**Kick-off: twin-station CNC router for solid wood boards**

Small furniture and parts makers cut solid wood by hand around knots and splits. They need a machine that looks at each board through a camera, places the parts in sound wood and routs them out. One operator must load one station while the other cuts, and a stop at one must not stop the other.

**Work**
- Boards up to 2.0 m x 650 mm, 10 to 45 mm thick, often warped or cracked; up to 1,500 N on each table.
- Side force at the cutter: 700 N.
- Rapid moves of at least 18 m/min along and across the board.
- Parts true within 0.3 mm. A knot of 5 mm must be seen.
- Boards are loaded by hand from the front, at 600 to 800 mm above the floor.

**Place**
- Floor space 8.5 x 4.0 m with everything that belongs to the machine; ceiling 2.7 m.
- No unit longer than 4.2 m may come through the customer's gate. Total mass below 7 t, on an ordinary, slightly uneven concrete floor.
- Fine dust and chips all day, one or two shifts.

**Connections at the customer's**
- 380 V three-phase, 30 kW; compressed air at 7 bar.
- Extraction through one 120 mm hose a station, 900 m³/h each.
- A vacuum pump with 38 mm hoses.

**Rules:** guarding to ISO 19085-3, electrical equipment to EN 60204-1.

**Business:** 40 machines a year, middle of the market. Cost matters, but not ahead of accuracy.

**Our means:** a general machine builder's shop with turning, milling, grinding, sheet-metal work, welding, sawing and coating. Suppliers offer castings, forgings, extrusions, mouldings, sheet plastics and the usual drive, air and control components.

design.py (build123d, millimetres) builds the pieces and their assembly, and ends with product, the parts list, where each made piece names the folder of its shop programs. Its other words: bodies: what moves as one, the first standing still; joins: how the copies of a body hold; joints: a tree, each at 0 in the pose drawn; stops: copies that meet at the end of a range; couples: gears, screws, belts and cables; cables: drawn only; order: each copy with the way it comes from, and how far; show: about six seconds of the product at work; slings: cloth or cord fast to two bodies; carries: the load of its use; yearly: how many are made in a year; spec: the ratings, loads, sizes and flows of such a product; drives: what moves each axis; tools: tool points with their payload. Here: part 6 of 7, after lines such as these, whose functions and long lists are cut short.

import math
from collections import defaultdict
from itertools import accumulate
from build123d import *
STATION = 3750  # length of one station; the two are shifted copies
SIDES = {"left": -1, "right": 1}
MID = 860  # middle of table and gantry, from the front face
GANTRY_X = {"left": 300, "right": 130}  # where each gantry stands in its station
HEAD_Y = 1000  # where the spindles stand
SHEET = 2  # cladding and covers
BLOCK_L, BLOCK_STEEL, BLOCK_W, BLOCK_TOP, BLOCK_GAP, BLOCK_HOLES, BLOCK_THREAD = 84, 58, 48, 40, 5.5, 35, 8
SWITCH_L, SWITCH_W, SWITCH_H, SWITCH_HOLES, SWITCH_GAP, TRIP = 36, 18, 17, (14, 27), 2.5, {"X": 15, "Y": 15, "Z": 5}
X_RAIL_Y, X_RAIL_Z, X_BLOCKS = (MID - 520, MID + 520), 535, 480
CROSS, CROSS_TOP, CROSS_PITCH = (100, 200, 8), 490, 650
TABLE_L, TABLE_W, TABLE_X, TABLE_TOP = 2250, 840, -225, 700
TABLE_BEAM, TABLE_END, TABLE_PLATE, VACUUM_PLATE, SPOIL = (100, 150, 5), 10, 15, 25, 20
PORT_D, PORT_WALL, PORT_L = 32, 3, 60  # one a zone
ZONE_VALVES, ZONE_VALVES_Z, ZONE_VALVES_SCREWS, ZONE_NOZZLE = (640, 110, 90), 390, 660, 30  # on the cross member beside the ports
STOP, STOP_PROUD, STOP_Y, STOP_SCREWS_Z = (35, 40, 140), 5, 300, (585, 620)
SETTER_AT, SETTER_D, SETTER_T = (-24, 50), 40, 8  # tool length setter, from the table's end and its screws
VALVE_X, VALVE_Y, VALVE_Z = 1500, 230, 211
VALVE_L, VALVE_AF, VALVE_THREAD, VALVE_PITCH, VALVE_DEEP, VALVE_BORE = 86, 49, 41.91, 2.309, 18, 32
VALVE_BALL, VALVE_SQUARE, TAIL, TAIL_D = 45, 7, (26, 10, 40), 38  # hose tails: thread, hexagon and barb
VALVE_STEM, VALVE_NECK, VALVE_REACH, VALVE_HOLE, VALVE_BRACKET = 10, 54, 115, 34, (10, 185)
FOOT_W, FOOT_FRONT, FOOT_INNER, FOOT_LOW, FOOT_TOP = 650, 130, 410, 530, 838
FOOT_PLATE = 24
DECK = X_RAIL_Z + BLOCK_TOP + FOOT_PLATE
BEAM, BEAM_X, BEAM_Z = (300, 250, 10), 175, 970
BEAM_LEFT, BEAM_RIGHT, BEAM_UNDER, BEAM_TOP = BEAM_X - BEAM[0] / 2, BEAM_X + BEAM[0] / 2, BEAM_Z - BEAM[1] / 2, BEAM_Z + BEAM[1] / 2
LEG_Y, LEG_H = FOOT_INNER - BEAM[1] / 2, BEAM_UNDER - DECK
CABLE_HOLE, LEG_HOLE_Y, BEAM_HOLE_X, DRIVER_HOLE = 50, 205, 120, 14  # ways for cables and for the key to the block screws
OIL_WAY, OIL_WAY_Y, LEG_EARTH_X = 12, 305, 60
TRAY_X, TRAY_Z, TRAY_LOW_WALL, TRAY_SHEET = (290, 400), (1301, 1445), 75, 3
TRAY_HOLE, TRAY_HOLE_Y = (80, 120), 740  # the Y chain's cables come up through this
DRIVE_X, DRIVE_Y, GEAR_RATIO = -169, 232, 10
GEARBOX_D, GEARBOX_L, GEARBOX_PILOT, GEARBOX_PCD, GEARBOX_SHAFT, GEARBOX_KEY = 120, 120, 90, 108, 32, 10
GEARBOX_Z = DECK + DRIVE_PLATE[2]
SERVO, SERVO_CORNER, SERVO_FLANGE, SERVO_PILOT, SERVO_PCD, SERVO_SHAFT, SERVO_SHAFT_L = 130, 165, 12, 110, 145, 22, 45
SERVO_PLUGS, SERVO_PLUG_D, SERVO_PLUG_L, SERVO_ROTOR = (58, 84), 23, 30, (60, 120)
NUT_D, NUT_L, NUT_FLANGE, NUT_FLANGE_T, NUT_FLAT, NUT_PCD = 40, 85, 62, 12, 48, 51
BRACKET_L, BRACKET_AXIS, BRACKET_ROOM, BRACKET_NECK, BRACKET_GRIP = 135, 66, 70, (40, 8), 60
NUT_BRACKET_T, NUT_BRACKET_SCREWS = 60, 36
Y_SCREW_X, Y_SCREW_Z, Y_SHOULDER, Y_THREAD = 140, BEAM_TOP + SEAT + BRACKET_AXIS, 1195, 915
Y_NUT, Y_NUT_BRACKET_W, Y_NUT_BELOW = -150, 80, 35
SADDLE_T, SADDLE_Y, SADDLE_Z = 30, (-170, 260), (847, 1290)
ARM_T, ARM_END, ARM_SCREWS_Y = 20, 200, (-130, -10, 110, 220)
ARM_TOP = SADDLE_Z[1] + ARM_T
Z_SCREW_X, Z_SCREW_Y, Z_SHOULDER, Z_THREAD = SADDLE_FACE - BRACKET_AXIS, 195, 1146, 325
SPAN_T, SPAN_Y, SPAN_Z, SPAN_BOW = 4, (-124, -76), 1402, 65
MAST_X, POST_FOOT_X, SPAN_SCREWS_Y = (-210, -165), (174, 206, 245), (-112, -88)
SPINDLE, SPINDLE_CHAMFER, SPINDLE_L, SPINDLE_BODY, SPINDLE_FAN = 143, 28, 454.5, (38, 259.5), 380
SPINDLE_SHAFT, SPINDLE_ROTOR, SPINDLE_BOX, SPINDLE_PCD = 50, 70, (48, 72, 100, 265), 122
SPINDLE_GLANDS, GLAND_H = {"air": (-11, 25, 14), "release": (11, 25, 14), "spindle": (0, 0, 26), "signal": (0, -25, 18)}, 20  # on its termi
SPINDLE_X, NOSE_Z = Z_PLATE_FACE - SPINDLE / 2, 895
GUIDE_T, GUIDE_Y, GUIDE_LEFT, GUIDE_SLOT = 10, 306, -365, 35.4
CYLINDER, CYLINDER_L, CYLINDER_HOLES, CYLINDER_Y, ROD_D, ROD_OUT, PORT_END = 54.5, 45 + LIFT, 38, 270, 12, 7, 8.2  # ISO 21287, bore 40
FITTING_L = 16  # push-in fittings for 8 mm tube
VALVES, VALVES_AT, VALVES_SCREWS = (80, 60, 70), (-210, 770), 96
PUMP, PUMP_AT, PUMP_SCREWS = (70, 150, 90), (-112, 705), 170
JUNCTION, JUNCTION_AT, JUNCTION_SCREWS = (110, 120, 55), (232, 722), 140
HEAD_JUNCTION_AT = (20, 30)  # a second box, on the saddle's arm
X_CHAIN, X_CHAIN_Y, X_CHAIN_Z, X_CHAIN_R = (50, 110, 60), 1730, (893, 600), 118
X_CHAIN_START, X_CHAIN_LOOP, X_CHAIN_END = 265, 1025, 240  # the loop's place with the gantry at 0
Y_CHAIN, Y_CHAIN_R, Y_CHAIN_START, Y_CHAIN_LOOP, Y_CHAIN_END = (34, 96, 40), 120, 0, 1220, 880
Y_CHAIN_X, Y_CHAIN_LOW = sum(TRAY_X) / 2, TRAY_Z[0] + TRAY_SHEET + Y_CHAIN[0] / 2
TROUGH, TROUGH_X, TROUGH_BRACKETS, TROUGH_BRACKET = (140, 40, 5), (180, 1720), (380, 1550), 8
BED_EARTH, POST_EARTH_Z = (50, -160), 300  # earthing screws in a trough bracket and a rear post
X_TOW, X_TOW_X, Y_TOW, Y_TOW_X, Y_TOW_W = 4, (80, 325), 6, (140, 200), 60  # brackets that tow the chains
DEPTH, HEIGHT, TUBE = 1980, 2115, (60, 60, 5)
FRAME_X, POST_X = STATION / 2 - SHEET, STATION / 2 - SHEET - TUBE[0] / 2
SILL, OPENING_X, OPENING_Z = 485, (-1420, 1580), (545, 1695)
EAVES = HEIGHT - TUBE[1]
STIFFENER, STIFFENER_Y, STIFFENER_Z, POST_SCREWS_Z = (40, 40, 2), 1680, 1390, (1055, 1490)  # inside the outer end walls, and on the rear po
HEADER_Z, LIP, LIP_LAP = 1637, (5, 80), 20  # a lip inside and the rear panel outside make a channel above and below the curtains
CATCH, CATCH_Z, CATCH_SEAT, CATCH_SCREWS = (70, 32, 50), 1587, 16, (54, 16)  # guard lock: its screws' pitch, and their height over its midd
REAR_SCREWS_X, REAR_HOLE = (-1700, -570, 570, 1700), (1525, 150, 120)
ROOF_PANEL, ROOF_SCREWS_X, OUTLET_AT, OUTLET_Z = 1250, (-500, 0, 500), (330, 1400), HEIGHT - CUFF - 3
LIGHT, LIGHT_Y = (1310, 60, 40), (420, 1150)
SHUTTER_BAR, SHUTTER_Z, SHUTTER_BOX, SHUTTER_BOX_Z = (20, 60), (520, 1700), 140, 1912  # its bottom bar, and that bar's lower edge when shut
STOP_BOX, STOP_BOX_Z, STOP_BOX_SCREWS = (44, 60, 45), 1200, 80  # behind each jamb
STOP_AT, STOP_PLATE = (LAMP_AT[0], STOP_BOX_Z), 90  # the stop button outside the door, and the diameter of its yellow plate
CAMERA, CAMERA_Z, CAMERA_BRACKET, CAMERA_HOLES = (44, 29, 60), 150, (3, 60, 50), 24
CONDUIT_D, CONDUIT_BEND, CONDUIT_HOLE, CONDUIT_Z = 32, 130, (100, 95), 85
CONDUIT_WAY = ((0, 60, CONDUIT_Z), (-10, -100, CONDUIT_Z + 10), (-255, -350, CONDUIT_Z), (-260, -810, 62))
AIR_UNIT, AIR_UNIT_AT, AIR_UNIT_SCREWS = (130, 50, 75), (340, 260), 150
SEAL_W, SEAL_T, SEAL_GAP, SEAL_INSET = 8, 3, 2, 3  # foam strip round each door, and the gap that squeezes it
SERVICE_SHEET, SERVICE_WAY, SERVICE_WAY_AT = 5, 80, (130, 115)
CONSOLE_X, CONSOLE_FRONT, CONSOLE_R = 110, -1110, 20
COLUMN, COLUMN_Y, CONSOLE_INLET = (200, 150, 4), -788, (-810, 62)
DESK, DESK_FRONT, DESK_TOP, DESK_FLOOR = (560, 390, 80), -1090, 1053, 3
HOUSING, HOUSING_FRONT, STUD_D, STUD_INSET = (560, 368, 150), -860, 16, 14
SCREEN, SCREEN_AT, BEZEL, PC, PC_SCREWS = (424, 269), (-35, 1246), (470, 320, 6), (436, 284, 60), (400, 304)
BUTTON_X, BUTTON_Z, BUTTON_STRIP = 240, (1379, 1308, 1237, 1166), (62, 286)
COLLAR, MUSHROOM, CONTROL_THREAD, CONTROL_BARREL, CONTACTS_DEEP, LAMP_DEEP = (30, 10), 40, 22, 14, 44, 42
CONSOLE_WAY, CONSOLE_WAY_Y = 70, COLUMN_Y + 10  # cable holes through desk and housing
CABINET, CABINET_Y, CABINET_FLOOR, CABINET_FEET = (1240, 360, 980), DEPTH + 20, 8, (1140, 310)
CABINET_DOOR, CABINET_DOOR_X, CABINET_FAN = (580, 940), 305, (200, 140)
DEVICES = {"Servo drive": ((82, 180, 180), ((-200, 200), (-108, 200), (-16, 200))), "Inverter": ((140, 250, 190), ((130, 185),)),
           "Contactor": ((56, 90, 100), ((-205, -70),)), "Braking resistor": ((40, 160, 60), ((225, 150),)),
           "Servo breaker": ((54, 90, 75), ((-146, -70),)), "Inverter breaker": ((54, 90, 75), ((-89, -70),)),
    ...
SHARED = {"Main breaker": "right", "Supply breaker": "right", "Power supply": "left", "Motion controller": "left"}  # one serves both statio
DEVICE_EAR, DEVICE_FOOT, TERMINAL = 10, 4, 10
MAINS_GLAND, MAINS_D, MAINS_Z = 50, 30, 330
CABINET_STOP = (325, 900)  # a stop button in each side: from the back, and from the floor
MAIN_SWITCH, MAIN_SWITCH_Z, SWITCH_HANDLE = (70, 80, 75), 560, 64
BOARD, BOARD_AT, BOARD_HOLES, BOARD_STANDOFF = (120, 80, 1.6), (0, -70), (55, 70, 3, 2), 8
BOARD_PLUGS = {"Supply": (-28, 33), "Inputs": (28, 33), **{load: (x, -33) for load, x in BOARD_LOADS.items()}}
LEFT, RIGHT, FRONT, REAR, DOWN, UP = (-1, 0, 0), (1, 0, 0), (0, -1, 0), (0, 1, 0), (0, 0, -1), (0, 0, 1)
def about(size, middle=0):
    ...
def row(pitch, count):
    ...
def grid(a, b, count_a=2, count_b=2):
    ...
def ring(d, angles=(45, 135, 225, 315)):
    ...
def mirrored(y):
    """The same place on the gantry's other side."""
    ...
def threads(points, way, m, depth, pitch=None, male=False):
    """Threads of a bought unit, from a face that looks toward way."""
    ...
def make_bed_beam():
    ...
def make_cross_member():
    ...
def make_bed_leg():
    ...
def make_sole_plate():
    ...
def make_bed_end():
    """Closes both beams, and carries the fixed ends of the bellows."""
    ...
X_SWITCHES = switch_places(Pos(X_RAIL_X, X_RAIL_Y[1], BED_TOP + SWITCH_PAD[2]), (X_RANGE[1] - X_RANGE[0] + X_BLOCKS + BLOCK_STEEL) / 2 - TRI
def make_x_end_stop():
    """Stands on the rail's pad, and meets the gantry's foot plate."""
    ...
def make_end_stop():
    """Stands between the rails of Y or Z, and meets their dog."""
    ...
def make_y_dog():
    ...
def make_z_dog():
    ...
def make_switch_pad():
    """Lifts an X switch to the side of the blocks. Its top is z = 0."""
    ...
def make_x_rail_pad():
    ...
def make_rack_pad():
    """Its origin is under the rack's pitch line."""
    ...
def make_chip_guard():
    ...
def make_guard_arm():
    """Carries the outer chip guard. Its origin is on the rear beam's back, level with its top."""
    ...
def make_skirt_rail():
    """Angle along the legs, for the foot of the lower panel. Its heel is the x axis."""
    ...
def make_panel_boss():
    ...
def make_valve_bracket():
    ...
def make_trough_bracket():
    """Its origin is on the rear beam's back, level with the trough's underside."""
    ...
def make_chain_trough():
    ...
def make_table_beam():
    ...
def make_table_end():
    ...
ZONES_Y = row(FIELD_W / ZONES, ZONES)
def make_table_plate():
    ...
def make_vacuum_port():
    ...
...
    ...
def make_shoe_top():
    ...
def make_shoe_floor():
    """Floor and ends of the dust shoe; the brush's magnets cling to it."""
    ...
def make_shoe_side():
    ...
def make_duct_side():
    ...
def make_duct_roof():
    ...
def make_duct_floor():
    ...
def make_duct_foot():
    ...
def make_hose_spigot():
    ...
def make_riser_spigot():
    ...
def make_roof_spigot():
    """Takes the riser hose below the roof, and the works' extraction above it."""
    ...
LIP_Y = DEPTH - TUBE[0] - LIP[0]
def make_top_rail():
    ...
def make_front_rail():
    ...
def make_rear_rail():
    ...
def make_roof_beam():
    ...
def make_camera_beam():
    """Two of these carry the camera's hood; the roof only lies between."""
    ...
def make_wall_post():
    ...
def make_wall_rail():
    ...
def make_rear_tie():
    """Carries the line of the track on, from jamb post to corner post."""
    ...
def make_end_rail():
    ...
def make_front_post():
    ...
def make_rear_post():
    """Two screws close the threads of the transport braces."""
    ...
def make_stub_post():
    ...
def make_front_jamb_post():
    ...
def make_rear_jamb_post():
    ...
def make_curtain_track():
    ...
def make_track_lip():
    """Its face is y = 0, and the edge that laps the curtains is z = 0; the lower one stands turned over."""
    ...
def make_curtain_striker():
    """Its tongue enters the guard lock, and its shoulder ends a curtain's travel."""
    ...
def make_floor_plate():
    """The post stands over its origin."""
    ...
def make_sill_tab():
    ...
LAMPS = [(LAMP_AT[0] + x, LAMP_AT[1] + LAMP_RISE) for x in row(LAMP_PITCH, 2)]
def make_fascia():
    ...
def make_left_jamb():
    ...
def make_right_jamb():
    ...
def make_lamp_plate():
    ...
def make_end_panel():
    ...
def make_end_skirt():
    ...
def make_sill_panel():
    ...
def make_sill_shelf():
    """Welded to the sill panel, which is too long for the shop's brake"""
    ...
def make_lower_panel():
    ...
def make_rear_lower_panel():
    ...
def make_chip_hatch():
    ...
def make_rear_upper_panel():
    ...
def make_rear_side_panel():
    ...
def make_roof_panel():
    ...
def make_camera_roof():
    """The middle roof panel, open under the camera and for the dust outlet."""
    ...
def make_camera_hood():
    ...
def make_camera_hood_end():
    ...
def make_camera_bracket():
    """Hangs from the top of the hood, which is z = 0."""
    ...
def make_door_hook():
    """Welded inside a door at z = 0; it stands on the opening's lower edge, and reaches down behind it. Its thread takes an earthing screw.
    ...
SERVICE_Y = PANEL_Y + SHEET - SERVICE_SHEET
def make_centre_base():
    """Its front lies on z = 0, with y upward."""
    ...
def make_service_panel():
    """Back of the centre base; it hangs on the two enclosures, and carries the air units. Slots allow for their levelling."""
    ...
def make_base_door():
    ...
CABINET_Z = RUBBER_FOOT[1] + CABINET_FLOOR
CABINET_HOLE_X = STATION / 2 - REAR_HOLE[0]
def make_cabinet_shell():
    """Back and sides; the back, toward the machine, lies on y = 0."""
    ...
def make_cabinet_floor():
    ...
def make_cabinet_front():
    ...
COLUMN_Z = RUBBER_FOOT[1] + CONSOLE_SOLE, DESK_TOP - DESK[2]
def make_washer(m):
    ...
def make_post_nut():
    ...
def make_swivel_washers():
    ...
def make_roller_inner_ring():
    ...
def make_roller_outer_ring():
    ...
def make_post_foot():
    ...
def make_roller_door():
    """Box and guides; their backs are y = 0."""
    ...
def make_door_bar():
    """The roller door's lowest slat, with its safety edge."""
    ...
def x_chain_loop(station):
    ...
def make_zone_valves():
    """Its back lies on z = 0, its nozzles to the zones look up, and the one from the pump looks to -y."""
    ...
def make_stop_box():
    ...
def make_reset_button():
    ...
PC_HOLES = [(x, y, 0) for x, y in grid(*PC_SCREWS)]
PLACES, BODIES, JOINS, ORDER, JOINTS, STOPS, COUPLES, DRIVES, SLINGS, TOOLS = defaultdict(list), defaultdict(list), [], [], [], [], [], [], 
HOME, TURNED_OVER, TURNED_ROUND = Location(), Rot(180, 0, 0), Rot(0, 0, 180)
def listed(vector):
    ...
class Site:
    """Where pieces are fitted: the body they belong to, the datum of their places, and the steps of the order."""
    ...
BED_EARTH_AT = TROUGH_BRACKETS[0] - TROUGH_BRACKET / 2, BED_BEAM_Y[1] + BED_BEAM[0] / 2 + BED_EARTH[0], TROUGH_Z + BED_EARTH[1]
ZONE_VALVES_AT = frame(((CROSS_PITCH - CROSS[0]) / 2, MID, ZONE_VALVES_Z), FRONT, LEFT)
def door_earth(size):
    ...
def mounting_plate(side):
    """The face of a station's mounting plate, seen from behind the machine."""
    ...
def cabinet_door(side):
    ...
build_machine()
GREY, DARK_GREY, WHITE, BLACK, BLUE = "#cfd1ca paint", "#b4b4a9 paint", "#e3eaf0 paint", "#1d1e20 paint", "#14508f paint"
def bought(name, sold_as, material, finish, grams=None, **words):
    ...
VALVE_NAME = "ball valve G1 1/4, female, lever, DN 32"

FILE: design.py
bought("Vacuum valve", VALVE_NAME, "brass", "nickel", 620, threads=[t for way in (LEFT, RIGHT) for t in threads([Vector(way) * VALVE_L / 2], way, VALVE_THREAD, VALVE_DEEP, VALVE_PITCH)])
bought("Valve ball", VALVE_NAME, "brass", "chrome", 160)
bought("Valve lever", VALVE_NAME, "steel", "#1f2f66 plastic", 90)
bought("Hose tail", "hose tail G1 1/4 for 38 mm hose", "brass", "brass", 300, threads=threads([(0, 0, 0)], UP, VALVE_THREAD, TAIL[0], VALVE_PITCH, True))
bought("Valve block", "manifold with two regulators and three 5/2 solenoid valves, 24 V 3 W", "aluminium", "aluminium", 850)
bought("Zone valves", "vacuum manifold with four DN 25 solenoid valves, 24 V 8 W, and vacuum switch", "aluminium", "aluminium", 5000)
bought("Oil pump", "electric lubrication pump 24 V 20 W, 0.3 l, with metered outlets and level switch", "aluminium", "grey plastic", 1100)
bought("Air unit", "air shut-off valve, filter, regulator, pressure switch and two-channel 24 V dump valve G1/4, 10 bar", "aluminium", "aluminium", 900)
bought("Junction box", "sensor and valve junction box, 24 V, 12 ways", "PA6", "grey plastic", 450)
for device, rating, grams in (("Servo drive", "AC servo drive 400 V 2 kW, 18 A peak, with safe torque off", 2900), ("Inverter", "inverter 400 V 11 kW, 25 A, with heat sink and fan", 5500),
                              ("Contactor", "contactor 50 A, 24 V coil, with mirror contact", 850), ("Braking resistor", "braking resistor 50 ohm 500 W", 900),
                              ("Main breaker", "circuit breaker 400 V 80 A", 900), ("Safety relay", "two-channel safety relay 24 V for stop buttons and guard locks, with instant and delayed outputs", 350),
                              ("Standstill monitor", "safe standstill monitor 24 V, senses a 400 V motor's residual voltage", 200),
                              ("Door driver", "reversing H-bridge driver 24 V 15 A, with current limit, brake output and enable input", 300),
                              ("Inverter breaker", "circuit breaker 400 V 32 A", 380), ("Servo breaker", "circuit breaker 400 V 16 A", 380),
                              ("Supply breaker", "circuit breaker 400 V 6 A", 380), ("Earth bar", "earth terminal bar, 12 ways", 150),
                              ("Power supply", "power supply 400 V to 24 V 40 A, with electronic fuses on its outputs", 2300), ("Motion controller", "two-channel motion controller 24 V with inputs and outputs", 700)):
    bought(device, rating, "aluminium" if device in ("Servo drive", "Inverter", "Braking resistor", "Power supply") else "PC-ABS", "dark grey plastic", grams)
bought("Filter fan", "filter fan 24 V 30 W, 200 mm, 350 m3/h, blowing in", "ABS", "light grey plastic", 900)
bought("Air filter", "outlet filter 200", "ABS", "light grey plastic", 350)
bought("Switch handle", "padlockable rotary handle 22 mm, red on yellow", "PC", "#d8202c plastic", 70, threads=threads([(0, 0, 0)], UP, CONTROL_THREAD, CONTROL_BARREL, 1, True))
bought("Main switch", "load-break switch 400 V 100 A, three poles, with shrouded terminals", "PA6", "dark grey plastic", 350, threads=threads([(0, 0, 0)], DOWN, CONTROL_THREAD, CONTROL_BARREL, 1))
for station in SIDES:
    bought(f"Cable entry of the {station} station", f"split dust-tight cable entry for a {REAR_HOLE[2]} mm hole", "rubber EPDM", "black rubber")
for piece in ("Base door", "Cabinet door"):
    bought(f"{piece} seal", f"self-adhesive foam strip {SEAL_W} x {SEAL_T}", "EPDM foam", "black rubber")
for hole in (REAR_HOLE[2], SERVICE_WAY, CONSOLE_WAY, CABLE_HOLE, CONDUIT_D + 8):
    bought(f"Grommet {hole}", f"open cable grommet for a {hole} mm hole", "rubber EPDM", "black rubber")
bought("Mains gland", "cable gland M50 x 1.5", "PA6", "black plastic", 90, threads=threads([(0, 0, 0)], UP, MAINS_GLAND, 15, 1.5, True))
bought("Gland nut", "hex lock nut M50x1.5", "brass", "nickel", 45, threads=threads([(0, 0, 5)], UP, MAINS_GLAND, 5, 1.5))
bought("Camera", "industrial camera 20 MP, Ethernet with power, with 8 mm lens", "aluminium", "black paint", 200, threads=threads([(x, 0, 0) for x in row(CAMERA_HOLES, 2)], REAR, 4, 7))
bought("Light bar", "LED light bar 24 V 36 W", "aluminium", "white plastic", 1400)
for control, rating, finish in (("Stop button", "emergency stop button 22 mm, 40 mm head, twist release", "#d8202c plastic"), ("Selector switch", "selector switch 22 mm, two positions", "black plastic"),
                                ("Reset button", "push button 22 mm", "#c0281e plastic"), ("Signal lamp", "signal lamp 22 mm, 24 V LED, green", "#1e8a5a plastic"),
                                ("Door button", "push button 22 mm, green, with 24 V LED", "#1e8a5a plastic")):
    bought(control, rating, "PC", finish, 35, threads=threads([(0, 0, 0)], UP, CONTROL_THREAD, CONTROL_BARREL, 1, True))
bought("Contact block", "fixing collar with two double contact blocks, 24 V 3 A", "PA6", "black plastic", 40, threads=threads([(0, 0, 0)], DOWN, CONTROL_THREAD, CONTROL_BARREL, 1))
bought("Lamp nut", "hex lock nut M22x1", "brass", "nickel", 4, threads=threads([(0, 0, 0)], DOWN, CONTROL_THREAD, 2.5, 1))
bought("Stop plate", f"yellow legend plate {STOP_PLATE} x {SHEET} for a 22 mm emergency stop button, marked 'this station only'", "ABS", "#f2c81e plastic")
bought("Panel PC", "panel PC, 19-inch screen, 24 V 60 W", "aluminium", GREY, 6000, threads=threads(PC_HOLES, DOWN, 4, BEZEL[2] - 1))
bought("Screen", "panel PC, 19-inch screen, 24 V 60 W", "glass", "#3d9be0 plastic", 600)
bought("Keyboard", "wireless keyboard", "ABS", "black plastic", 500)
bought("Mouse", "wireless mouse", "ABS", "black plastic", 90)
bought("Latch plate", "key-locking quarter-turn latch with plate", "zinc", "chrome", 25)
bought("Latch", "key-locking quarter-turn latch with plate", "PA6-GF30", "black plastic", 15)


# ================================================================ cables and hoses

CABLES, FREE_BOWS = [], []
POWER, ENCODER, SPINDLE_CABLE, SIGNAL, AIR = (11, "black rubber"), (7, "dark grey plastic"), (15, "black rubber"), (9, "dark grey plastic"), (8, "black plastic")
SENSOR, NETWORK, FEED, EARTH, SUCTION = (5, "black rubber"), (6, "dark grey plastic"), (13, "black rubber"), (6, "#b8c21e plastic"), (TAIL_D + 8, "grey plastic")

OIL_LINE, ZONE_HOSE, STATION_FEED, MAINS_LINK = (4, "white plastic"), (PORT_D + 8, "grey plastic"), (17, "black rubber"), (22, "black rubber")
X_LINES = {"earth": EARTH, "X power": POWER, "X encoder": ENCODER, "air": AIR, "signal": SIGNAL, "spindle": SPINDLE_CABLE, "Z power": POWER, "Z encoder": ENCODER, "Y power": POWER, "Y encoder": ENCODER}
Y_LINES = {"Z encoder": ENCODER, "Z power": POWER, "signal": SIGNAL, "oil": OIL_LINE, "release": AIR, "air": AIR, "spindle": SPINDLE_CABLE}
CABLE_BEND, LANE_GAP, FLOOR_RUN, WIRE_Y, WAY_Z = 3.2, 1, 12, CABINET_Y + CABINET[1] - 25, REAR_HOLE[1]
FLOOR = Site("frame", HOME, [])


def lanes(lines):
    """The middles of cables that lie side by side in a chain."""
    edges = [0, *accumulate(d + LANE_GAP for d, _ in lines.values())]
    return {line: (a + b - edges[-1]) / 2 for line, a, b in zip(lines, edges, edges[1:])}


X_LANES, Y_LANES = lanes(X_LINES), lanes(Y_LINES)
SPAN_LANES = {line: sum(SPAN_Y) / 2 + y for line, y in lanes({line: Y_LINES[line] for line in ("signal", "release", "air", "spindle")}).items()}


def on(site, *points):
    return [(site.body, Vector(site.point(p))) for p in points]


def lay(kind, *legs, in_conduit=()):
    """A cable in straight runs from corner to corner, bent round each with a radius of CABLE_BEND diameters, or as widely as the conduit where it lies in that or bows freely."""
    (d, finish), corners = kind, [corner for leg in legs for corner in leg]
    runs = [b - a for (_, a), (_, b) in zip(corners, corners[1:])]
    marks = [(*corners[0], runs[0])]
    room = [run.length * (0.95 if k in (0, len(runs) - 1) else 0.49) for k, run in enumerate(runs)]
    for (body, corner), before, after, *rooms in zip(corners[1:], runs, runs[1:], room, room[1:]):
        turn = before.get_angle(after)
        radius = CONDUIT_BEND if (body, corner) in (*in_conduit, *FREE_BOWS) else CABLE_BEND * d
        reach = min(radius * math.tan(math.radians(turn) / 2), *rooms)
        u, v = before.normalized(), after.normalized()
        marks += [(body, corner, u + v)] if turn < 15 else [(body, corner - u * reach, u), (body, corner + v * reach, v)]
    marks.append((*corners[-1], runs[-1]))
    CABLES.append({"d": d, "finish": finish, "through": [[body, listed(p), listed(way.normalized())] for body, p, way in marks]})


def terminal(device, side, across=0, upper=False, k=0):
    """From a device's terminal strip out to the wiring room behind the cabinet's doors."""
    (_, h, d), places = DEVICES[device]
    side = SIDES[SHARED[device]] if device in SHARED else side
    x, y, z = FLOOR.at(mounting_plate(side)).point((places[k][0] + across, places[k][1] + (h / 2 - 12) * (1 if upper else -1), d + TERMINAL))
    return on(FLOOR, (x, y, z), (x, WIRE_Y, z))


def board_terminal(side, plug):
    x, y, z = FLOOR.at(mounting_plate(side)).point((BOARD_AT[0] + BOARD_PLUGS[plug][0], BOARD_AT[1] + BOARD_PLUGS[plug][1], BOARD_STANDOFF + BOARD[2]))
    return on(FLOOR, (x, y, z), (x, WIRE_Y, z))


def lead_of(switch):
    """Where the cable leaves a limit switch."""
    return (switch * Pos(SWITCH_L, 0, SWITCH_H / 2)).position


def out_of_cabinet(side, across, up, y):
    """Through the back of the cabinet and the rear panel, forward to y."""
    x = side * CABINET_HOLE_X + across
    return on(FLOOR, (x, WIRE_Y, WAY_Z + up), (x, y, WAY_Z + up))


def cabinet_crossings(side):
    """Where each cable passes the middle of a hole in the cabinet's back, and its diameter."""
    runs = [(cable["d"], a, b) for cable in CABLES for (_, a, _), (_, b, _) in zip(cable["through"], cable["through"][1:])]
    return [(a[0] - side * CABINET_HOLE_X, a[2] - WAY_Z, d) for d, a, b in runs if (a[1] - CABINET_Y) * (b[1] - CABINET_Y) < 0 and abs(a[0] - side * CABINET_HOLE_X) < REAR_HOLE[2] / 2]


def wire_station(name, side):
    station = FLOOR.at(Pos(side * STATION / 2, 0, 0))
    gantry = station.at(Pos(GANTRY_X[name], 0, 0), f"{name} X")
    saddle = gantry.at(Pos(0, HEAD_Y, 0), f"{name} Y")
    slide = saddle.at(body=f"{name} Z")
    rise, loop, (low, high) = TROUGH_X[0] - 50, X_CHAIN_END + x_chain_loop(name), X_CHAIN_Z[::-1]
    back, guide, leg_z = mirrored(LEG_Y - BEAM[1] / 2), mirrored(GUIDE_Y), DECK + LEG_H / 2

    def round_loop(site, place, radius):
        """Half a turn in a chain's loop. place: gives a point from how far along and how high it lies."""
        return on(site, *(place(radius * math.tan(math.pi / 8) * a + radius * b, radius + radius * (c + math.tan(math.pi / 8) * e)) for a, b, c, e in ((1, 0, -1, 0), (0, 1, 0, -1), (0, 1, 0, 1), (1, 0, 1, 0))))

    def x_chain(line):
        y = X_CHAIN_Y + X_LANES[line]
        return (on(station, (rise, y, FLOOR_RUN), (rise, y, low), (X_CHAIN_END + X_CHAIN[2], y, low)) + round_loop(station, lambda u, v: (loop + u, y, low + v), X_CHAIN_R)
                + on(gantry, (X_CHAIN_START + 2 * X_CHAIN[2], y, high)))

    def to_gantry(line):
        y = X_CHAIN_Y + X_LANES[line]
        return out_of_cabinet(side, side * X_LANES[line], 0, y) + on(FLOOR, (side * (CABINET_HOLE_X + 250), y, WAY_Z), (side * (CABINET_HOLE_X + 450), y, FLOOR_RUN)) + x_chain(line)

    def y_chain(line):
        """Under the tray, up through its hole, and round the chain to the saddle."""
        x, under = Y_CHAIN_X + Y_LANES[line], TRAY_Z[0] - 80
        return (on(gantry, (x + 40, mirrored(LEG_Y), under), (x, Y_CHAIN_END, under), (x, TRAY_HOLE_Y, under), (x, TRAY_HOLE_Y, Y_CHAIN_LOW))
                + round_loop(gantry, lambda u, v: (x, Y_CHAIN_LOOP + u, Y_CHAIN_LOW + v), Y_CHAIN_R) + on(saddle, (x, -80 - Y_LANES[line], Y_CHAIN_LOW + 2 * Y_CHAIN_R)))

    def up_to_tray(line, x):
        y, under = X_CHAIN_Y + X_LANES.get(line, -20), TRAY_Z[0] - 80
        return on(gantry, (x, y, under), (Y_CHAIN_X + Y_LANES[line] + 40, y, under))

    def through_beam(u, v):
        """From the rear leg, along the beam, and out of the front leg's side."""
        x = BEAM_HOLE_X + u
        return on(gantry, (x, mirrored(LEG_Y) + v, leg_z), (x, mirrored(LEG_Y) + v, BEAM_Z + v), (x, LEG_Y - v, BEAM_Z + v), (x, LEG_Y - v, leg_z + 50), (x, LEG_HOLE_Y + u, leg_z + v), (BEAM_LEFT - 10, LEG_HOLE_Y + u, leg_z + v))

    def junction(u, upper):
        way = 1 if upper else -1
        x, z = JUNCTION_AT[0] + u, JUNCTION_AT[1] + way * JUNCTION[1] / 2
        return on(gantry, (x, back + 40, z), (x, back + 40, z + way * 38))

    # Servo motors and spindle
    for k, axis in enumerate("XYZ"):
        for line, across, plug in ((f"{axis} power", -15, SERVO_PLUGS[0]), (f"{axis} encoder", 15, SERVO_PLUGS[1])):
            y, out, step = X_CHAIN_Y + X_LANES[line], SERVO / 2 + SERVO_PLUG_L, plug - sum(SERVO_PLUGS) / 2
            if axis == "X":
                x, z = BEAM_HOLE_X + step / 2, GEARBOX_Z + GEARBOX_L + plug
                last = on(gantry, (X_TOW_X[0] - 45, y, high), (X_TOW_X[0] - 45, y, leg_z), (x, y, leg_z)) + through_beam(step / 2, 8) + on(gantry, (DRIVE_X + out + 25, DRIVE_Y, z), (DRIVE_X + out, DRIVE_Y, z))
            elif axis == "Y":
                x, at = BEAM_RIGHT + 15 - step / 2, Y_SHOULDER + BRACKET_L + plug
                last = on(gantry, (BEAM_X + 40, y, high), (BEAM_X + 40, y, Y_SCREW_Z), (x, y, Y_SCREW_Z), (x, at, Y_SCREW_Z), (Y_SCREW_X + out, at, Y_SCREW_Z))
            else:
                x, z = ARM_END / 2 + step, Z_SHOULDER + BRACKET_L + plug
                last = on(gantry, (BEAM_X, y, high)) + up_to_tray(line, BEAM_X) + y_chain(line) + on(saddle, (x, -80 - Y_LANES[line], Y_CHAIN_LOW + 2 * Y_CHAIN_R), (x, Z_SCREW_Y, z), (Z_SCREW_X + out, Z_SCREW_Y, z))
            lay(X_LINES[line], terminal("Servo drive", side, across, k=k), to_gantry(line), last)

    level, under_lid = Y_CHAIN_LOW + 2 * Y_CHAIN_R, ARM_TOP + JUNCTION[2] + 25

    def to_spindle(line, x):
        """Down to the saddle's post, in a free bow to the mast, and down to the terminal box."""
        (u, across, _), top, y, z = SPINDLE_GLANDS[line], NOSE_Z + SPINDLE_BOX[3] + GLAND_H, SPAN_LANES[line], SPAN_Z + Y_LINES[line][0] / 2
        gland, (start, end), drop = SPINDLE_X - (SPINDLE + SPINDLE_BOX[0]) / 2 + u, (POST_FOOT_X[1], MAST_X[1]), MAST_X[0] - 52
        bow = on(saddle, (start - 35, y, z), ((start + end) / 2, y + SPAN_BOW, z)) + on(slide, (end + 35, y, z))
        FREE_BOWS.extend(bow)
        return on(saddle, (x, y, z)) + bow + on(slide, (drop, y, z), (drop, y, z - 100), (gland, across, top + 55), (gland, across, top))

    def through_to_spindle(line):
        x = Y_CHAIN_X + Y_LANES[line]
        return y_chain(line)[:-1] + on(saddle, (x, SPAN_LANES[line], level)) + to_spindle(line, x)

    def head_junction(u, v, z=under_lid):
        """Up from the lid of the saddle's box."""
        x, y = HEAD_JUNCTION_AT[0] + u, HEAD_JUNCTION_AT[1] + v
        return on(saddle, (x, y, ARM_TOP + JUNCTION[2]), (x, y, z))

    lay(SPINDLE_CABLE, terminal("Inverter", side), to_gantry("spindle"), on(gantry, (BEAM_X, X_CHAIN_Y + X_LANES["spindle"], high)), up_to_tray("spindle", BEAM_X), through_to_spindle("spindle"))

    # 24 V: one multicore to the gantry's junction box, a second to the saddle's, and from those to each unit
    y = X_CHAIN_Y + X_LANES["signal"]
    lay(SIGNAL, terminal("Motion controller", side, side * 60), to_gantry("signal"), on(gantry, (X_TOW_X[0] - 40, y, high), (X_TOW_X[0] - 40, y, leg_z + 98)), junction(-40, True)[::-1])
    lay(SIGNAL, junction(40, True), on(gantry, (BEAM_RIGHT + 60, back + 40, leg_z + 98), (BEAM_RIGHT + 60, back + 40, TRAY_Z[0] - 80)), y_chain("signal"),
        on(saddle, (Y_TOW_X[0], -80 - Y_LANES["signal"], level), (Y_TOW_X[0], HEAD_JUNCTION_AT[1] + 10, SPAN_Z + 40)), head_junction(35, 10, SPAN_Z + 40)[::-1])
    x = TRAY_X[0] - 12
    lay(SIGNAL, head_junction(35, -50, SPAN_Z + 40), on(saddle, (x, HEAD_JUNCTION_AT[1] - 50, SPAN_Z + 40), (x, SPAN_LANES["signal"], SPAN_Z + 60)), to_spindle("signal", x))
    for u, x, z in ((-40, VALVES_AT[0] + VALVES[0] / 3, VALVES_AT[1]), (-25, PUMP_AT[0], PUMP_AT[1] + PUMP[1] / 3)):
        deep = VALVES[2] if u == -40 else PUMP[2]
        lay(SENSOR, junction(u, False), on(gantry, (x, back + 40, DECK + 28), (x, back + 40, z), (x, guide + deep, z)))
    for u, x in zip((15, 30), CYLINDER_X):
        z = DECK + CYLINDER_L / 2
        lay(SENSOR, junction(u, False), on(gantry, (x - 18, back + 40, DECK + 24), (x - 18, back, z), (x - 18, mirrored(CYLINDER_Y) + CYLINDER / 2, z)))
    for u, end, place in zip((30, 15), (-1, 1), Y_SWITCHES):
        x, y, z = lead_of(place)
        lay(SENSOR, junction(u - 15, True), on(gantry, (BEAM_RIGHT + u, back + 40, leg_z + 110), (BEAM_RIGHT + u, back + 40, BEAM_TOP + 6), (BEAM_RIGHT + u, MID + end * 560, BEAM_TOP + 6),
                                           (BEAM_RIGHT - 75, MID + end * 560, BEAM_TOP + 6), (BEAM_RIGHT - 75, MID + end * 630, BEAM_TOP + 6), (x, MID + end * 630, BEAM_TOP + 6), (x, MID + end * 630, z + 17), (x, y, z + 17), (x, y, z)))
    for v, place in zip((-45, -30), Z_SWITCHES):
        x, y, z = lead_of(place)
        behind_bow = on(saddle, (x, HEAD_JUNCTION_AT[1] + v, ARM_TOP + 20), (x, HEAD_JUNCTION_AT[1] + v, under_lid))
        lay(SENSOR, on(saddle, (x, y, z), (x, y + v / 1.5, z), (x, y + v / 1.5, SADDLE_Z[1])), behind_bow, head_junction(-40, v)[::-1])

    # Oil: to the four X blocks, and through the Y chain to the saddle
    def from_pump(n):
        x, z = PUMP_AT[0] + row(9, 6)[n], PUMP_AT[1] + PUMP[1] / 2 - 12
        return on(gantry, (x, guide + PUMP[2], z), (x, guide + PUMP[2] + 25, z))

    for n, end in enumerate((-1, 1)):
        x, y, z = DRIVE_X + 15 * end, mirrored(DRIVE_Y) + 20, DECK - FOOT_PLATE - 10
        nipple = lambda rail: on(gantry, (x + (40 if end > 0 else 10) * (rail > MID), rail, z), (end * (X_BLOCKS - BLOCK_L) / 2, rail, z))
        lay(OIL_LINE, from_pump(n), on(gantry, (x, y + 21, DECK + 40), (x, y, DECK + 15), (x, y, z)), nipple(X_RAIL_Y[1]))
        u = 13 * end
        x = BEAM_HOLE_X + 2.5 * end
        lay(OIL_LINE, from_pump(n + 4), on(gantry, (BEAM_LEFT - 60, guide + PUMP[2] + 25, leg_z), (BEAM_LEFT - 25, mirrored(LEG_HOLE_Y) + u, leg_z), (BEAM_HOLE_X + u, mirrored(LEG_HOLE_Y) + u, leg_z)),
            through_beam(u, 0)[:4], on(gantry, (x, OIL_WAY_Y, DECK + 60), (x, OIL_WAY_Y, z)), nipple(X_RAIL_Y[0]))
    x, y = POST_FOOT_X[2] + 15, SPAN_Y[1] + 15
    lay(OIL_LINE, from_pump(3), on(gantry, (PUMP_AT[0], guide + PUMP[2] + 25, high + 40), (BEAM_X - 60, X_CHAIN_Y - 20, high + 40)), up_to_tray("oil", BEAM_X - 60), y_chain("oil"),
        on(saddle, (x, y, level), (x, y, Y_SCREW_Z), (Y_SCREW_X + Y_NUT_BRACKET_W, Y_NUT + NUT_BRACKET_T + 6, Y_SCREW_Z), (Y_SCREW_X + NUT_D / 2, Y_NUT + NUT_BRACKET_T + 6, Y_SCREW_Z)))

    # Air: from the works to the air unit, through the X chain to the valves, and on to cylinders and spindle
    unit_y, way_x, outer = SERVICE_Y - AIR_UNIT[2] / 2, side * SERVICE_WAY_AT[0], side * (STATION / 2 + REAR_HOLE[0])

    def from_air_unit(end, u, up=0):
        x, z, way_z = side * (AIR_UNIT_AT[0] + end * AIR_UNIT[0] / 2), AIR_UNIT_AT[1] + up, SERVICE_WAY_AT[1] - 25 + up
        out = x + side * end * (60 + up)
        return on(FLOOR, (x, unit_y, z), (out, unit_y, z), (out, unit_y, way_z), (way_x + u, unit_y, way_z), (way_x + u, MID, way_z))

    for u, up, across, end in ((22, 14, -5, terminal("Motion controller", side, side * 46)), (-20, 21, 5, terminal("Safety relay", side, -10, True))):  # pressure switch, and dump valve
        lay(SENSOR, from_air_unit(-1, side * u, up), on(FLOOR, (way_x + side * u, DEPTH - 500, SERVICE_WAY_AT[1])), out_of_cabinet(side, across, -40, DEPTH - 150)[::-1], end[::-1])
    lay(AIR, from_air_unit(1, side * 8), on(FLOOR, (way_x + side * 8, DEPTH - 420, FLOOR_RUN), (outer + 40, DEPTH - 420, FLOOR_RUN), (outer + 40, DEPTH - 200, WAY_Z), (outer + 40, DEPTH + 60, WAY_Z)))
    y, top = X_CHAIN_Y + X_LANES["air"], VALVES_AT[1] + VALVES[1] / 2
    lay(AIR, from_air_unit(-1, -side * 8), on(FLOOR, (way_x - side * 8, y, FLOOR_RUN)), x_chain("air"), on(gantry, (VALVES_AT[0], y, high), (VALVES_AT[0], y, top + 28), (VALVES_AT[0], guide + 22, top + 28), (VALVES_AT[0], guide + 22, top)))
    for line, u in (("air", 25), ("release", -25)):
        x, y = VALVES_AT[0] + u, X_CHAIN_Y + X_LANES.get(line, -20)
        lay(AIR, on(gantry, (x, guide + 22, top), (x, guide + 22, top + 28), (x, y, top + 28), (x, y, high + 25), (BEAM_X - 30, y, high + 25)), up_to_tray(line, BEAM_X - 30), through_to_spindle(line))
    for k, x in enumerate(CYLINDER_X):
        for port, z in enumerate((DECK + PORT_END, DECK + CYLINDER_L - PORT_END)):
            n, reach = 2 * k + port, CYLINDER / 2 + FITTING_L
            u, y = VALVES_AT[0] + row(14, 4)[n], mirrored(CYLINDER_Y) + reach
            outlet = lambda v: on(gantry, (u, guide + v, VALVES_AT[1] - VALVES[1] / 2), (u, guide + v, DECK + 70), (u, y + 55, DECK + 70))
            lay(AIR, outlet(12), on(gantry, (x, y + 55, z), (x, y, z)))
            a, b = grid(9, 9)[n]
            lay(AIR, outlet(26), on(gantry, (BEAM_LEFT - 45, y + 55, leg_z + b - 8), (BEAM_LEFT - 10, mirrored(LEG_HOLE_Y) + a, leg_z + b - 8), (BEAM_HOLE_X + a, mirrored(LEG_HOLE_Y) + a, leg_z + b - 8)), through_beam(a, b - 8),
                on(gantry, (BEAM_LEFT - 60, FOOT_FRONT + 15 + 3 * n, z + 25), (x, FOOT_FRONT + 15 + 3 * n, z), (x, CYLINDER_Y - reach, z)))

    # Vacuum: from the works' pump to the ball valve, on to the zone valves, and from each to its port
    x, tail, bend = side * (VALVE_X - STATION / 2), VALVE_L / 2 + VALVE_BRACKET[0] + TAIL[1] + TAIL[2], 3 * SUCTION[0]
    swing, sag = 330, VALVE_Z - 100
    near, far, valves, (w, h, d) = x + side * (tail + bend), x - side * (tail + bend), station.at(ZONE_VALVES_AT), ZONE_VALVES
    inlet = (ZONE_VALVES_AT * Pos(0, -h / 2 - ZONE_NOZZLE, d / 2)).position
    lay(SUCTION, on(station, (x + side * tail, VALVE_Y, VALVE_Z), (near, VALVE_Y, VALVE_Z), (near, VALVE_Y + swing, sag), (inlet.X + swing, MID + swing, sag),
                    (inlet.X, MID + swing, sag), (inlet.X, MID, sag), tuple(inlet)))
    for y in ZONES_Y:
        lay(ZONE_HOSE, on(valves, (-y, 0, d + ZONE_NOZZLE)), on(station, (TABLE_X, MID + y, ZONE_VALVES_Z), (TABLE_X, MID + y, CROSS_TOP + TABLE_BEAM[1] - PORT_L)))
    lay(SUCTION, on(station, (x - side * tail, VALVE_Y, VALVE_Z), (far, VALVE_Y, VALVE_Z), (far, DEPTH - 400, WAY_Z), (side * REAR_HOLE[0], DEPTH - 400, WAY_Z), (side * REAR_HOLE[0], DEPTH + 60, WAY_Z)))

    # On bed and enclosure
    def lane(n):
        return DEPTH - 95 - 6.5 * n

    def to_cabinet(n):
        across, up = row(9, 8)[n % 8], 22 + 11 * (n // 8)
        return (out_of_cabinet(side, across, up, lane(n)) + on(FLOOR, (side * (CABINET_HOLE_X + 100 + 6 * n), lane(n), WAY_Z + up)))[::-1]

    def along_the_back(n, x):
        return on(station, (x, lane(n), WAY_Z + 100), (side * (CABINET_HOLE_X + 250 - STATION / 2), lane(n), WAY_Z + 100)) + to_cabinet(n)

    for n, place in enumerate(X_SWITCHES, 10):
        x, y, z = lead_of(place)
        lay(SENSOR, on(station, (x, y, z), (x, y + 100, z), (x, y + 100, WAY_Z + 100)), along_the_back(n, x), terminal("Motion controller", side, side * (8 * n - 60))[::-1])
    x, y = TABLE_X - TABLE_L / 2 + SETTER_AT[0], MID - STOP_Y + SETTER_AT[1]
    lay(SENSOR, on(station, (x, y, STOP_SCREWS_Z[1] + 12 - SETTER_T), (x, y, WAY_Z - 80), (x, lane(12), WAY_Z - 80)), to_cabinet(12), terminal("Motion controller", side, side * 36)[::-1])
    x, y, z = (ZONE_VALVES_AT * Pos(20 - w / 2, -h / 2, d / 2)).position
    lay(SIGNAL, on(station, (x, y, z), (x, y, WAY_Z + 100)), along_the_back(13, x), terminal("Motion controller", side, side * 78)[::-1])

    def down_the_corner(n):
        x = -side * (POST_X - 45 - 7 * n)
        return on(station, (x, lane(n), EAVES - 55)) + along_the_back(n, x)

    def under_the_roof(n, x, y):
        return on(station, (x, y, EAVES - 55), (x, lane(n), EAVES - 55)) + down_the_corner(n)

    top = HEIGHT + SHEET + CAMERA_Z + CAMERA[2]
    lay(NETWORK, on(station, (TABLE_X, MID, top), (TABLE_X, MID, top + 30), (TABLE_X, MID - 90, top + 30), (TABLE_X, MID - 90, EAVES - 55), (-side * (POST_X - 66), MID - 90, EAVES - 55)), down_the_corner(3),
        terminal("Motion controller", side, side * 60, True)[::-1])
    for n, y in enumerate(LIGHT_Y, 4):
        lay(SENSOR, on(station, (-side * (ROOF_PANEL - TUBE[0]) / 2, y, EAVES - LIGHT[2] / 2), (-side * (POST_X - 45 - 7 * n), y, EAVES - LIGHT[2] / 2)), down_the_corner(n), board_terminal(side, "Lights")[::-1])
    ends = board_terminal(side, "Ready lamp"), board_terminal(side, "Run lamp"), terminal("Safety relay", side, 5)
    backs = (*LAMPS[0], LAMP_DEEP - SHEET), *((LAMPS[1][0] + u, LAMPS[1][1], SHEET + CONTACTS_DEEP) for u in (-5, 5))
    for n, ((x, z, y), end) in enumerate(zip(backs, ends), 6):
        lay(SENSOR, on(station, (x, y, z), (x, 110, z)), under_the_roof(n, x, 110), end[::-1])
    for n, end in enumerate((-1, 1)):
        x, y = end * (POST_X - 16), SHEET + TUBE[0] + STOP_BOX[2] / 2
        lay(SENSOR, on(station, (x, y, STOP_BOX_Z + STOP_BOX[1] / 2), (x, y, STIFFENER_Z + 100)), under_the_roof(n, x - end * 25, y), terminal("Safety relay", side, 10 + 3 * end)[::-1])
    # The button outside is in series with the box beside it
    lay(SENSOR, on(station, (STOP_AT[0], SHEET + CONTACTS_DEEP, STOP_AT[1]), (STOP_AT[0], y, STOP_AT[1]), (POST_X - STOP_BOX[0] / 2, y, STOP_BOX_Z)))
    y = SHEET + TUBE[0] + SHUTTER_BOX
    lay(SIGNAL, on(station, (side * OPENING_X[0], y, EAVES - 55), (side * OPENING_X[0], lane(2), EAVES - 55)), down_the_corner(2), terminal("Safety relay", side, 16)[::-1])
    lay(POWER, under_the_roof(-1, side * (OPENING_X[0] + 30), y), terminal("Door driver", side)[::-1])
    y = LIP_Y - CATCH[1] / 2
    lay(SENSOR, on(station, (0, y, CATCH_Z + CATCH[2] / 2), (0, y, HEADER_Z + 100), (0, lane(9), EAVES - 55)), down_the_corner(9), terminal("Safety relay", side, 16, True)[::-1])

    # Earth: gantry, bed, enclosure and the cabinet's door, each to the station's bar
    y = X_CHAIN_Y + X_LANES["earth"]
    lay(EARTH, terminal("Earth bar", side, -6), to_gantry("earth"), on(gantry, (LEG_EARTH_X, y, high), (LEG_EARTH_X, y, leg_z), (LEG_EARTH_X, back + 6, leg_z)))
    x, y, z = BED_EARTH_AT
    lay(EARTH, on(station, (x - 6, y, z), (x - 50, y, z), (x - 50, y, WAY_Z + 100)), along_the_back(14, x - 50), terminal("Earth bar", side)[::-1])
    x, y = -side * POST_X, DEPTH - TUBE[0]
    lay(EARTH, on(station, (x, y - 6, POST_EARTH_Z), (x, y - 70, POST_EARTH_Z)), along_the_back(15, x + side * 40), terminal("Earth bar", side, 6)[::-1])
    x, y, z = door_earth(CABINET_DOOR)
    lay(EARTH, on(FLOOR.at(cabinet_door(side)), (x + 6, y, z), (x + 50, y, z), (x + 50, y + 80, z - 30)), terminal("Earth bar", side, -6, True)[::-1])

    # Behind the station's door of the cabinet
    lay(STATION_FEED, terminal("Main breaker", side, side * 20, True), terminal("Contactor", side)[::-1])
    for breaker, u in (("Inverter breaker", 12), ("Servo breaker", -12)):
        lay(FEED, terminal("Contactor", side, u, True), terminal(breaker, side)[::-1])
    lay(FEED, terminal("Inverter breaker", side, 0, True), terminal("Inverter", side, 0, True)[::-1])
    lay(POWER, terminal("Inverter", side, 45), terminal("Braking resistor", side, 0, True)[::-1])
    for k in range(3):
        lay(POWER, terminal("Servo breaker", side, 12 * (k - 1), True), terminal("Servo drive", side, -20, True, k)[::-1])
        lay(NETWORK, terminal("Motion controller", side, side * (10 + 8 * k), True), terminal("Servo drive", side, 20, True, k)[::-1])
        lay(SENSOR, terminal("Safety relay", side, 4 * k + 4, True), terminal("Servo drive", side, 0, True, k)[::-1])
    lay(NETWORK, terminal("Motion controller", side, side * 36, True), terminal("Inverter", side, 45, True)[::-1])
    lay(SENSOR, terminal("Safety relay", side, -4, True), terminal("Inverter", side, -45)[::-1])
    lay(SENSOR, terminal("Inverter", side, 20), terminal("Standstill monitor", side, 0, True)[::-1])
    lay(SENSOR, terminal("Standstill monitor", side), terminal("Safety relay", side, 13)[::-1])
    lay(SENSOR, terminal("Safety relay", side, side * 8, True), terminal("Contactor", side, 16)[::-1])
    lay(SENSOR, terminal("Power supply", side, side * 30), terminal("Safety relay", side, -8 * side, True)[::-1])
    lay(SENSOR, terminal("Safety relay", side, 0, True), terminal("Motion controller", side, side * 76, True)[::-1])
    lay(SIGNAL, terminal("Power supply", side, side * 40, True), terminal("Door driver", side, 0, True)[::-1])
    lay(SENSOR, terminal("Motion controller", side, side * 68, True), terminal("Door driver", side, 12, True)[::-1])
    lay(SENSOR, terminal("Safety relay", side, -8), terminal("Door driver", side, -12, True)[::-1])
    lay(SENSOR, terminal("Power supply", side, side * 10), board_terminal(side, "Supply")[::-1])
    lay(SIGNAL, terminal("Motion controller", side, side * 48, True), board_terminal(side, "Inputs")[::-1])
    lay(SENSOR, board_terminal(side, "Brake"), terminal("Safety relay", side, -13)[::-1])
    lay(SENSOR, terminal("Safety relay", side, -15, True), terminal("Servo drive", side, -28, k=2)[::-1])
    x, y, z = side * (CABINET[0] / 2 - SHEET - CONTACTS_DEEP), CABINET_Y + CABINET_STOP[0], CABINET_Z + CABINET_STOP[1]
    lay(SENSOR, on(FLOOR, (x, y, z), (x - side * 50, y, z)), terminal("Safety relay", side, 2)[::-1])
    for plug in ("Valve 1", "Valve 2"):
        lay(SENSOR, board_terminal(side, plug), terminal("Motion controller", side, side * 70)[::-1])


def wire_supply_and_console():
    w, d, _ = CABINET
    y, z = CABINET_Y + d / 2, CABINET_Z + MAINS_Z
    lay((MAINS_D, "black rubber"), on(FLOOR, (w / 2 + 330, y, MAINS_D / 2), (w / 2 + 160, y, MAINS_D / 2), (w / 2 + 160, y, z), (w / 2 - 30, y, z)))
    x, (low, high) = w / 2 - MAIN_SWITCH[2] / 2 - 10, about(MAIN_SWITCH[1], CABINET_Z + MAIN_SWITCH_Z)
    lay(MAINS_LINK, on(FLOOR, (w / 2 - 30, y, z), (x - 45, y, z), (x, y, low - 60), (x, y, low)))
    lay(MAINS_LINK, on(FLOOR, (x, y + 20, high), (x, y + 20, high + 75), (x - 40, WIRE_Y - 10, high + 75)), terminal("Main breaker", 1)[::-1])
    lay(EARTH, on(FLOOR, (w / 2 - 30, y, z - 6), (w / 2 - 70, y, z - 6), (w / 2 - 70, WIRE_Y, z - 6)), terminal("Earth bar", 1, 6, True)[::-1])
    lay(EARTH, terminal("Earth bar", 1, 0, True), terminal("Earth bar", -1, 0, True)[::-1])
    lay(EARTH, on(FLOOR, (0, y + SHEET / 2, CABINET_Z + 6), (0, y + SHEET / 2, CABINET_Z + 60), (0, WIRE_Y, CABINET_Z + 60)), terminal("Earth bar", -1, 6, True)[::-1])
    lay(POWER, terminal("Main breaker", 1, 0, True), terminal("Supply breaker", 1, 0, True)[::-1])
    lay(POWER, terminal("Supply breaker", 1), terminal("Power supply", -1, 0, True)[::-1])
    lay(SENSOR, terminal("Power supply", -1, 22), terminal("Motion controller", -1)[::-1])
    lay(SIGNAL, terminal("Safety relay", 1, -15), terminal("Safety relay", -1, -15)[::-1])
    z = CABINET_Z + CABINET_FAN[1]
    for side in SIDES.values():
        x = side * (w / 2 - 25)
        lay(SENSOR, terminal("Power supply", -1, 42 + 4 * side), on(FLOOR, (x - side * 60, WIRE_Y, WAY_Z + 125), (x, WIRE_Y, z), (x, y + CABINET_FAN[0] / 2, z)))
    inlet = CONSOLE_X - COLUMN[0] / 2
    conduit = on(FLOOR, *CONDUIT_WAY, (inlet + 20, *CONSOLE_INLET))
    lay((CONDUIT_D, "black plastic"), conduit, in_conduit=conduit)
    room = HOUSING_FRONT + HOUSING[2] - 35
    ends = [(CONSOLE_X + u, HOUSING_FRONT + PC[2], DESK_TOP + 100) for u in (-40, -80)] + [(CONSOLE_X + BUTTON_X, HOUSING_FRONT + SHEET + CONTACTS_DEEP, z) for z in BUTTON_Z]
    sources = [terminal("Power supply", -1, -35), terminal("Motion controller", -1, 0, True), *(terminal("Safety relay", 1, u) for u in (-10, -5)), *(terminal("Motion controller", -1, u) for u in (10, 15))]
    for n, (source, (x, y, z), (u, v)) in enumerate(zip(sources, ends, ring(16, range(0, 360, 60)))):
        way_x, inside = SERVICE_WAY_AT[0] + u, [(body, corner + Vector(u, u, v) / 2) for body, corner in conduit[:-1]]
        lay(NETWORK if n == 1 else SENSOR, source, out_of_cabinet(1, row(9, 6)[n], -25, DEPTH - 150), on(FLOOR, (way_x, DEPTH - 500, SERVICE_WAY_AT[1] + 10 + v), (way_x, 130, SERVICE_WAY_AT[1] + 10 + v), (u, 130, CONDUIT_Z + v)),
            inside,
            on(FLOOR, (CONSOLE_X + u, CONSOLE_INLET[0] + u, CONSOLE_INLET[1] + v), (CONSOLE_X + u, CONSOLE_WAY_Y + v, COLUMN_Z[1] - 50), (CONSOLE_X + u, CONSOLE_WAY_Y + v, DESK_TOP + 25), (x, room, z - 45), (x, room, z), (x, y, z)),
            in_conduit=inside[1:])


for station_name, station_side in SIDES.items():
    wire_station(station_name, station_side)
wire_supply_and_console()


def copies(name, piece):
    return [place * piece for place in PLACES[name]]


if __name__ == "__main__":
    assembly = Compound(children=[
        *copies("Bed beam", make_bed_beam()),  # Bed beam
        *copies("Cross member", make_cross_member()),  # Cross member
        *copies("Bed leg", make_bed_leg()),  # Bed leg
        *copies("Sole plate", make_sole_plate()),  # Sole plate
        *copies("Bed end", make_bed_end()),  # Bed end
        *copies("X rail pad", make_x_rail_pad()),  # X rail pad
        *copies("Rack pad", make_rack_pad()),  # Rack pad
        *copies("Switch pad", make_switch_pad()),  # Switch pad
        *copies("Chip guard", make_chip_guard()),  # Chip guard
        *copies("Guard arm", make_guard_arm()),  # Guard arm
        *copies("Valve bracket", make_valve_bracket()),  # Valve bracket
        *copies("Skirt rail", make_skirt_rail()),  # Skirt rail
        *copies("Panel boss", make_panel_boss()),  # Panel boss
        *copies("Trough bracket", make_trough_bracket()),  # Trough bracket
        *copies("Chain trough", make_chain_trough()),  # Chain trough
        *copies("Table beam", make_table_beam()),  # Table beam
        *copies("Table end", make_table_end()),  # Table end
        *copies("Table plate", make_table_plate()),  # Table plate
        *copies("Vacuum port", make_vacuum_port()),  # Vacuum port
        *copies("Zone valves", make_zone_valves()),  # Zone valves
        *copies("Vacuum plate", make_vacuum_plate()),  # Vacuum plate

        *copies("Spoil board", make_spoil_board()),  # Spoil board
        *copies("Edge strip", make_edge_strip()),  # Edge strip
        *copies("Board fence", make_board_fence()),  # Board fence
        *copies("Board stop", make_board_stop()),  # Board stop
        *copies("X end stop", make_x_end_stop()),  # X end stop
        *copies("Foot plate", make_foot_plate()),  # Foot plate
        *copies("Rear foot plate", make_rear_foot_plate()),  # Rear foot plate
        *copies("Bellows plate", make_bellows_plate()),  # Bellows plate
        *copies("Leg cover", make_leg_cover()),  # Leg cover
        *copies("Pinion guard", make_pinion_guard()),  # Pinion guard
        *copies("Foot bar", make_foot_bar()),  # Foot bar
        *copies("Gantry leg", make_gantry_leg()),  # Gantry leg
        *copies("Gantry beam", make_gantry_beam()),  # Gantry beam
        *copies("Front guide", make_front_guide()),  # Front guide
        *copies("Rear guide", make_rear_guide()),  # Rear guide
        *copies("End cap", make_end_cap()),  # End cap
        *copies("Tray post", make_tray_post()),  # Tray post
        *copies("Chain tray", make_chain_tray()),  # Chain tray
        *copies("Y rail pad", make_y_rail_pad()),  # Y rail pad
        *copies("Bracket pad", make_bracket_pad()),  # Bracket pad
        *copies("Drive plate", make_drive_plate()),  # Drive plate
        *copies("Roller tube", make_roller_tube()),  # Roller tube
        *copies("Roller hub", make_roller_hub()),  # Roller hub
        *copies("Guide sleeve", make_guide_sleeve()),  # Guide sleeve
        *copies("Roller axle", make_roller_axle()),  # Roller axle
        *copies("Yoke", make_yoke()),  # Yoke
        *copies("Washer M8", make_washer(8)),  # Washer M8
        *copies("Swivel washers", make_swivel_washers()),  # Swivel washers
        *copies("Roller inner ring", make_roller_inner_ring()),  # Roller inner ring
        *copies("Roller outer ring", make_roller_outer_ring()),  # Roller outer ring
        *copies("End stop", make_end_stop()),  # End stop
        *copies("Y nut bracket", make_y_nut_bracket()),  # Y nut bracket
        *copies("Motor bracket", make_motor_bracket()),  # Motor bracket
        *copies("Bearing cover", make_bearing_cover()),  # Bearing cover
        *copies("Bearing spacer", make_bearing_spacer()),  # Bearing spacer
        *copies("Tail block", make_tail_block()),  # Tail block
        *copies("Saddle plate", make_saddle_plate()),  # Saddle plate
        *copies("Y dog", make_y_dog()),  # Y dog
        *copies("Z plate", make_z_plate()),  # Z plate
        *copies("Cable mast", make_cable_mast()),  # Cable mast
        *copies("Cable post", make_cable_post()),  # Cable post
        *copies("Z dog", make_z_dog()),  # Z dog
        *copies("Shoe floor", make_shoe_floor()),  # Shoe floor
        *copies("Shoe top", make_shoe_top()),  # Shoe top
        *copies("Shoe side", make_shoe_side()),  # Shoe side
        *copies("Z nut bracket", make_z_nut_bracket()),  # Z nut bracket
        *copies("Saddle arm", make_saddle_arm()),  # Saddle arm
        *copies("Saddle cheek", make_saddle_cheek()),  # Saddle cheek
        *copies("Y tow bracket", make_y_tow_bracket()),  # Y tow bracket
        *copies("Duct side", make_duct_side()),  # Duct side
        *copies("Duct roof", make_duct_roof()),  # Duct roof
        *copies("Duct floor", make_duct_floor()),  # Duct floor
        *copies("Duct foot", make_duct_foot()),  # Duct foot
        *copies("Hose spigot", make_hose_spigot()),  # Hose spigot
        *copies("Riser spigot", make_riser_spigot()),  # Riser spigot
        *copies("Head cover", make_head_cover()),  # Head cover
        *copies("Head lid", make_head_lid()),  # Head lid
        *copies("Foot housing", make_foot_housing()),  # Foot housing
        *copies("Motor cap", make_motor_cap()),  # Motor cap
        *copies("Motor cap top", make_motor_cap_top()),  # Motor cap top
        *copies("Foot lid", make_foot_lid()),  # Foot lid
        *copies("Upright", make_upright()),  # Upright
        *copies("Strap", make_strap()),  # Strap
        *copies("Hose bar", make_hose_bar()),  # Hose bar
        *copies("X tow bracket", make_x_tow_bracket()),  # X tow bracket
        *copies("Rear post", make_rear_post()),  # Rear post
        *copies("Rear rail", make_rear_rail()),  # Rear rail
        *copies("Floor plate", make_floor_plate()),  # Floor plate
        *copies("End rail", make_end_rail()),  # End rail
        *copies("Stub post", make_stub_post()),  # Stub post
        *copies("Front post", make_front_post()),  # Front post
        *copies("Front rail", make_front_rail()),  # Front rail
        *copies("Front jamb post", make_front_jamb_post()),  # Front jamb post
        *copies("Rear jamb post", make_rear_jamb_post()),  # Rear jamb post
        *copies("Curtain track", make_curtain_track()),  # Curtain track
        *copies("Rear tie", make_rear_tie()),  # Rear tie
        *copies("Track lip", make_track_lip()),  # Track lip
        *copies("Camera beam", make_camera_beam()),  # Camera beam
        *copies("Wall post", make_wall_post()),  # Wall post
        *copies("Wall rail", make_wall_rail()),  # Wall rail
        *copies("Post foot", make_post_foot()),  # Post foot
        *copies("Post nut", make_post_nut()),  # Post nut
        *copies("Roller door", make_roller_door()),  # Roller door
        *copies("Door bar", make_door_bar()),  # Door bar
        *copies("Stop box", make_stop_box()),  # Stop box
        *copies("Curtain striker", make_curtain_striker()),  # Curtain striker
        *copies("Chip hatch", make_chip_hatch()),  # Chip hatch
        *copies("Roof spigot", make_roof_spigot()),  # Roof spigot
        *copies("Door button", make_reset_button()),  # Door button
        *copies("Top rail", make_top_rail()),  # Top rail
        *copies("Roof beam", make_roof_beam()),  # Roof beam
        *copies("Sill tab", make_sill_tab()),  # Sill tab
        *copies("Fascia", make_fascia()),  # Fascia
        *copies("Left jamb", make_left_jamb()),  # Left jamb
        *copies("Right jamb", make_right_jamb()),  # Right jamb
        *copies("End panel", make_end_panel()),  # End panel
        *copies("Rear side panel", make_rear_side_panel()),  # Rear side panel
        *copies("End skirt", make_end_skirt()),  # End skirt
        *copies("Rear upper panel", make_rear_upper_panel()),  # Rear upper panel
        *copies("Rear lower panel", make_rear_lower_panel()),  # Rear lower panel
        *copies("Camera roof", make_camera_roof()),  # Camera roof
        *copies("Roof panel", make_roof_panel()),  # Roof panel
        *copies("Camera hood", make_camera_hood()),  # Camera hood
        *copies("Camera hood end", make_camera_hood_end()),  # Camera hood end
        *copies("Camera bracket", make_camera_bracket()),  # Camera bracket
        *copies("Lamp plate", make_lamp_plate()),  # Lamp plate
        *copies("Lower panel", make_lower_panel()),  # Lower panel
        *copies("Sill panel", make_sill_panel()),  # Sill panel
        *copies("Sill shelf", make_sill_shelf()),  # Sill shelf
        *copies("Centre base", make_centre_base()),  # Centre base
        *copies("Service panel", make_service_panel()),  # Service panel
        *copies("Base door", make_base_door()),  # Base door
        *copies("Door hook", make_door_hook()),  # Door hook
        *copies("Cabinet floor", make_cabinet_floor()),  # Cabinet floor
        *copies("Cabinet shell", make_cabinet_shell()),  # Cabinet shell
        *copies("Cabinet front", make_cabinet_front()),  # Cabinet front
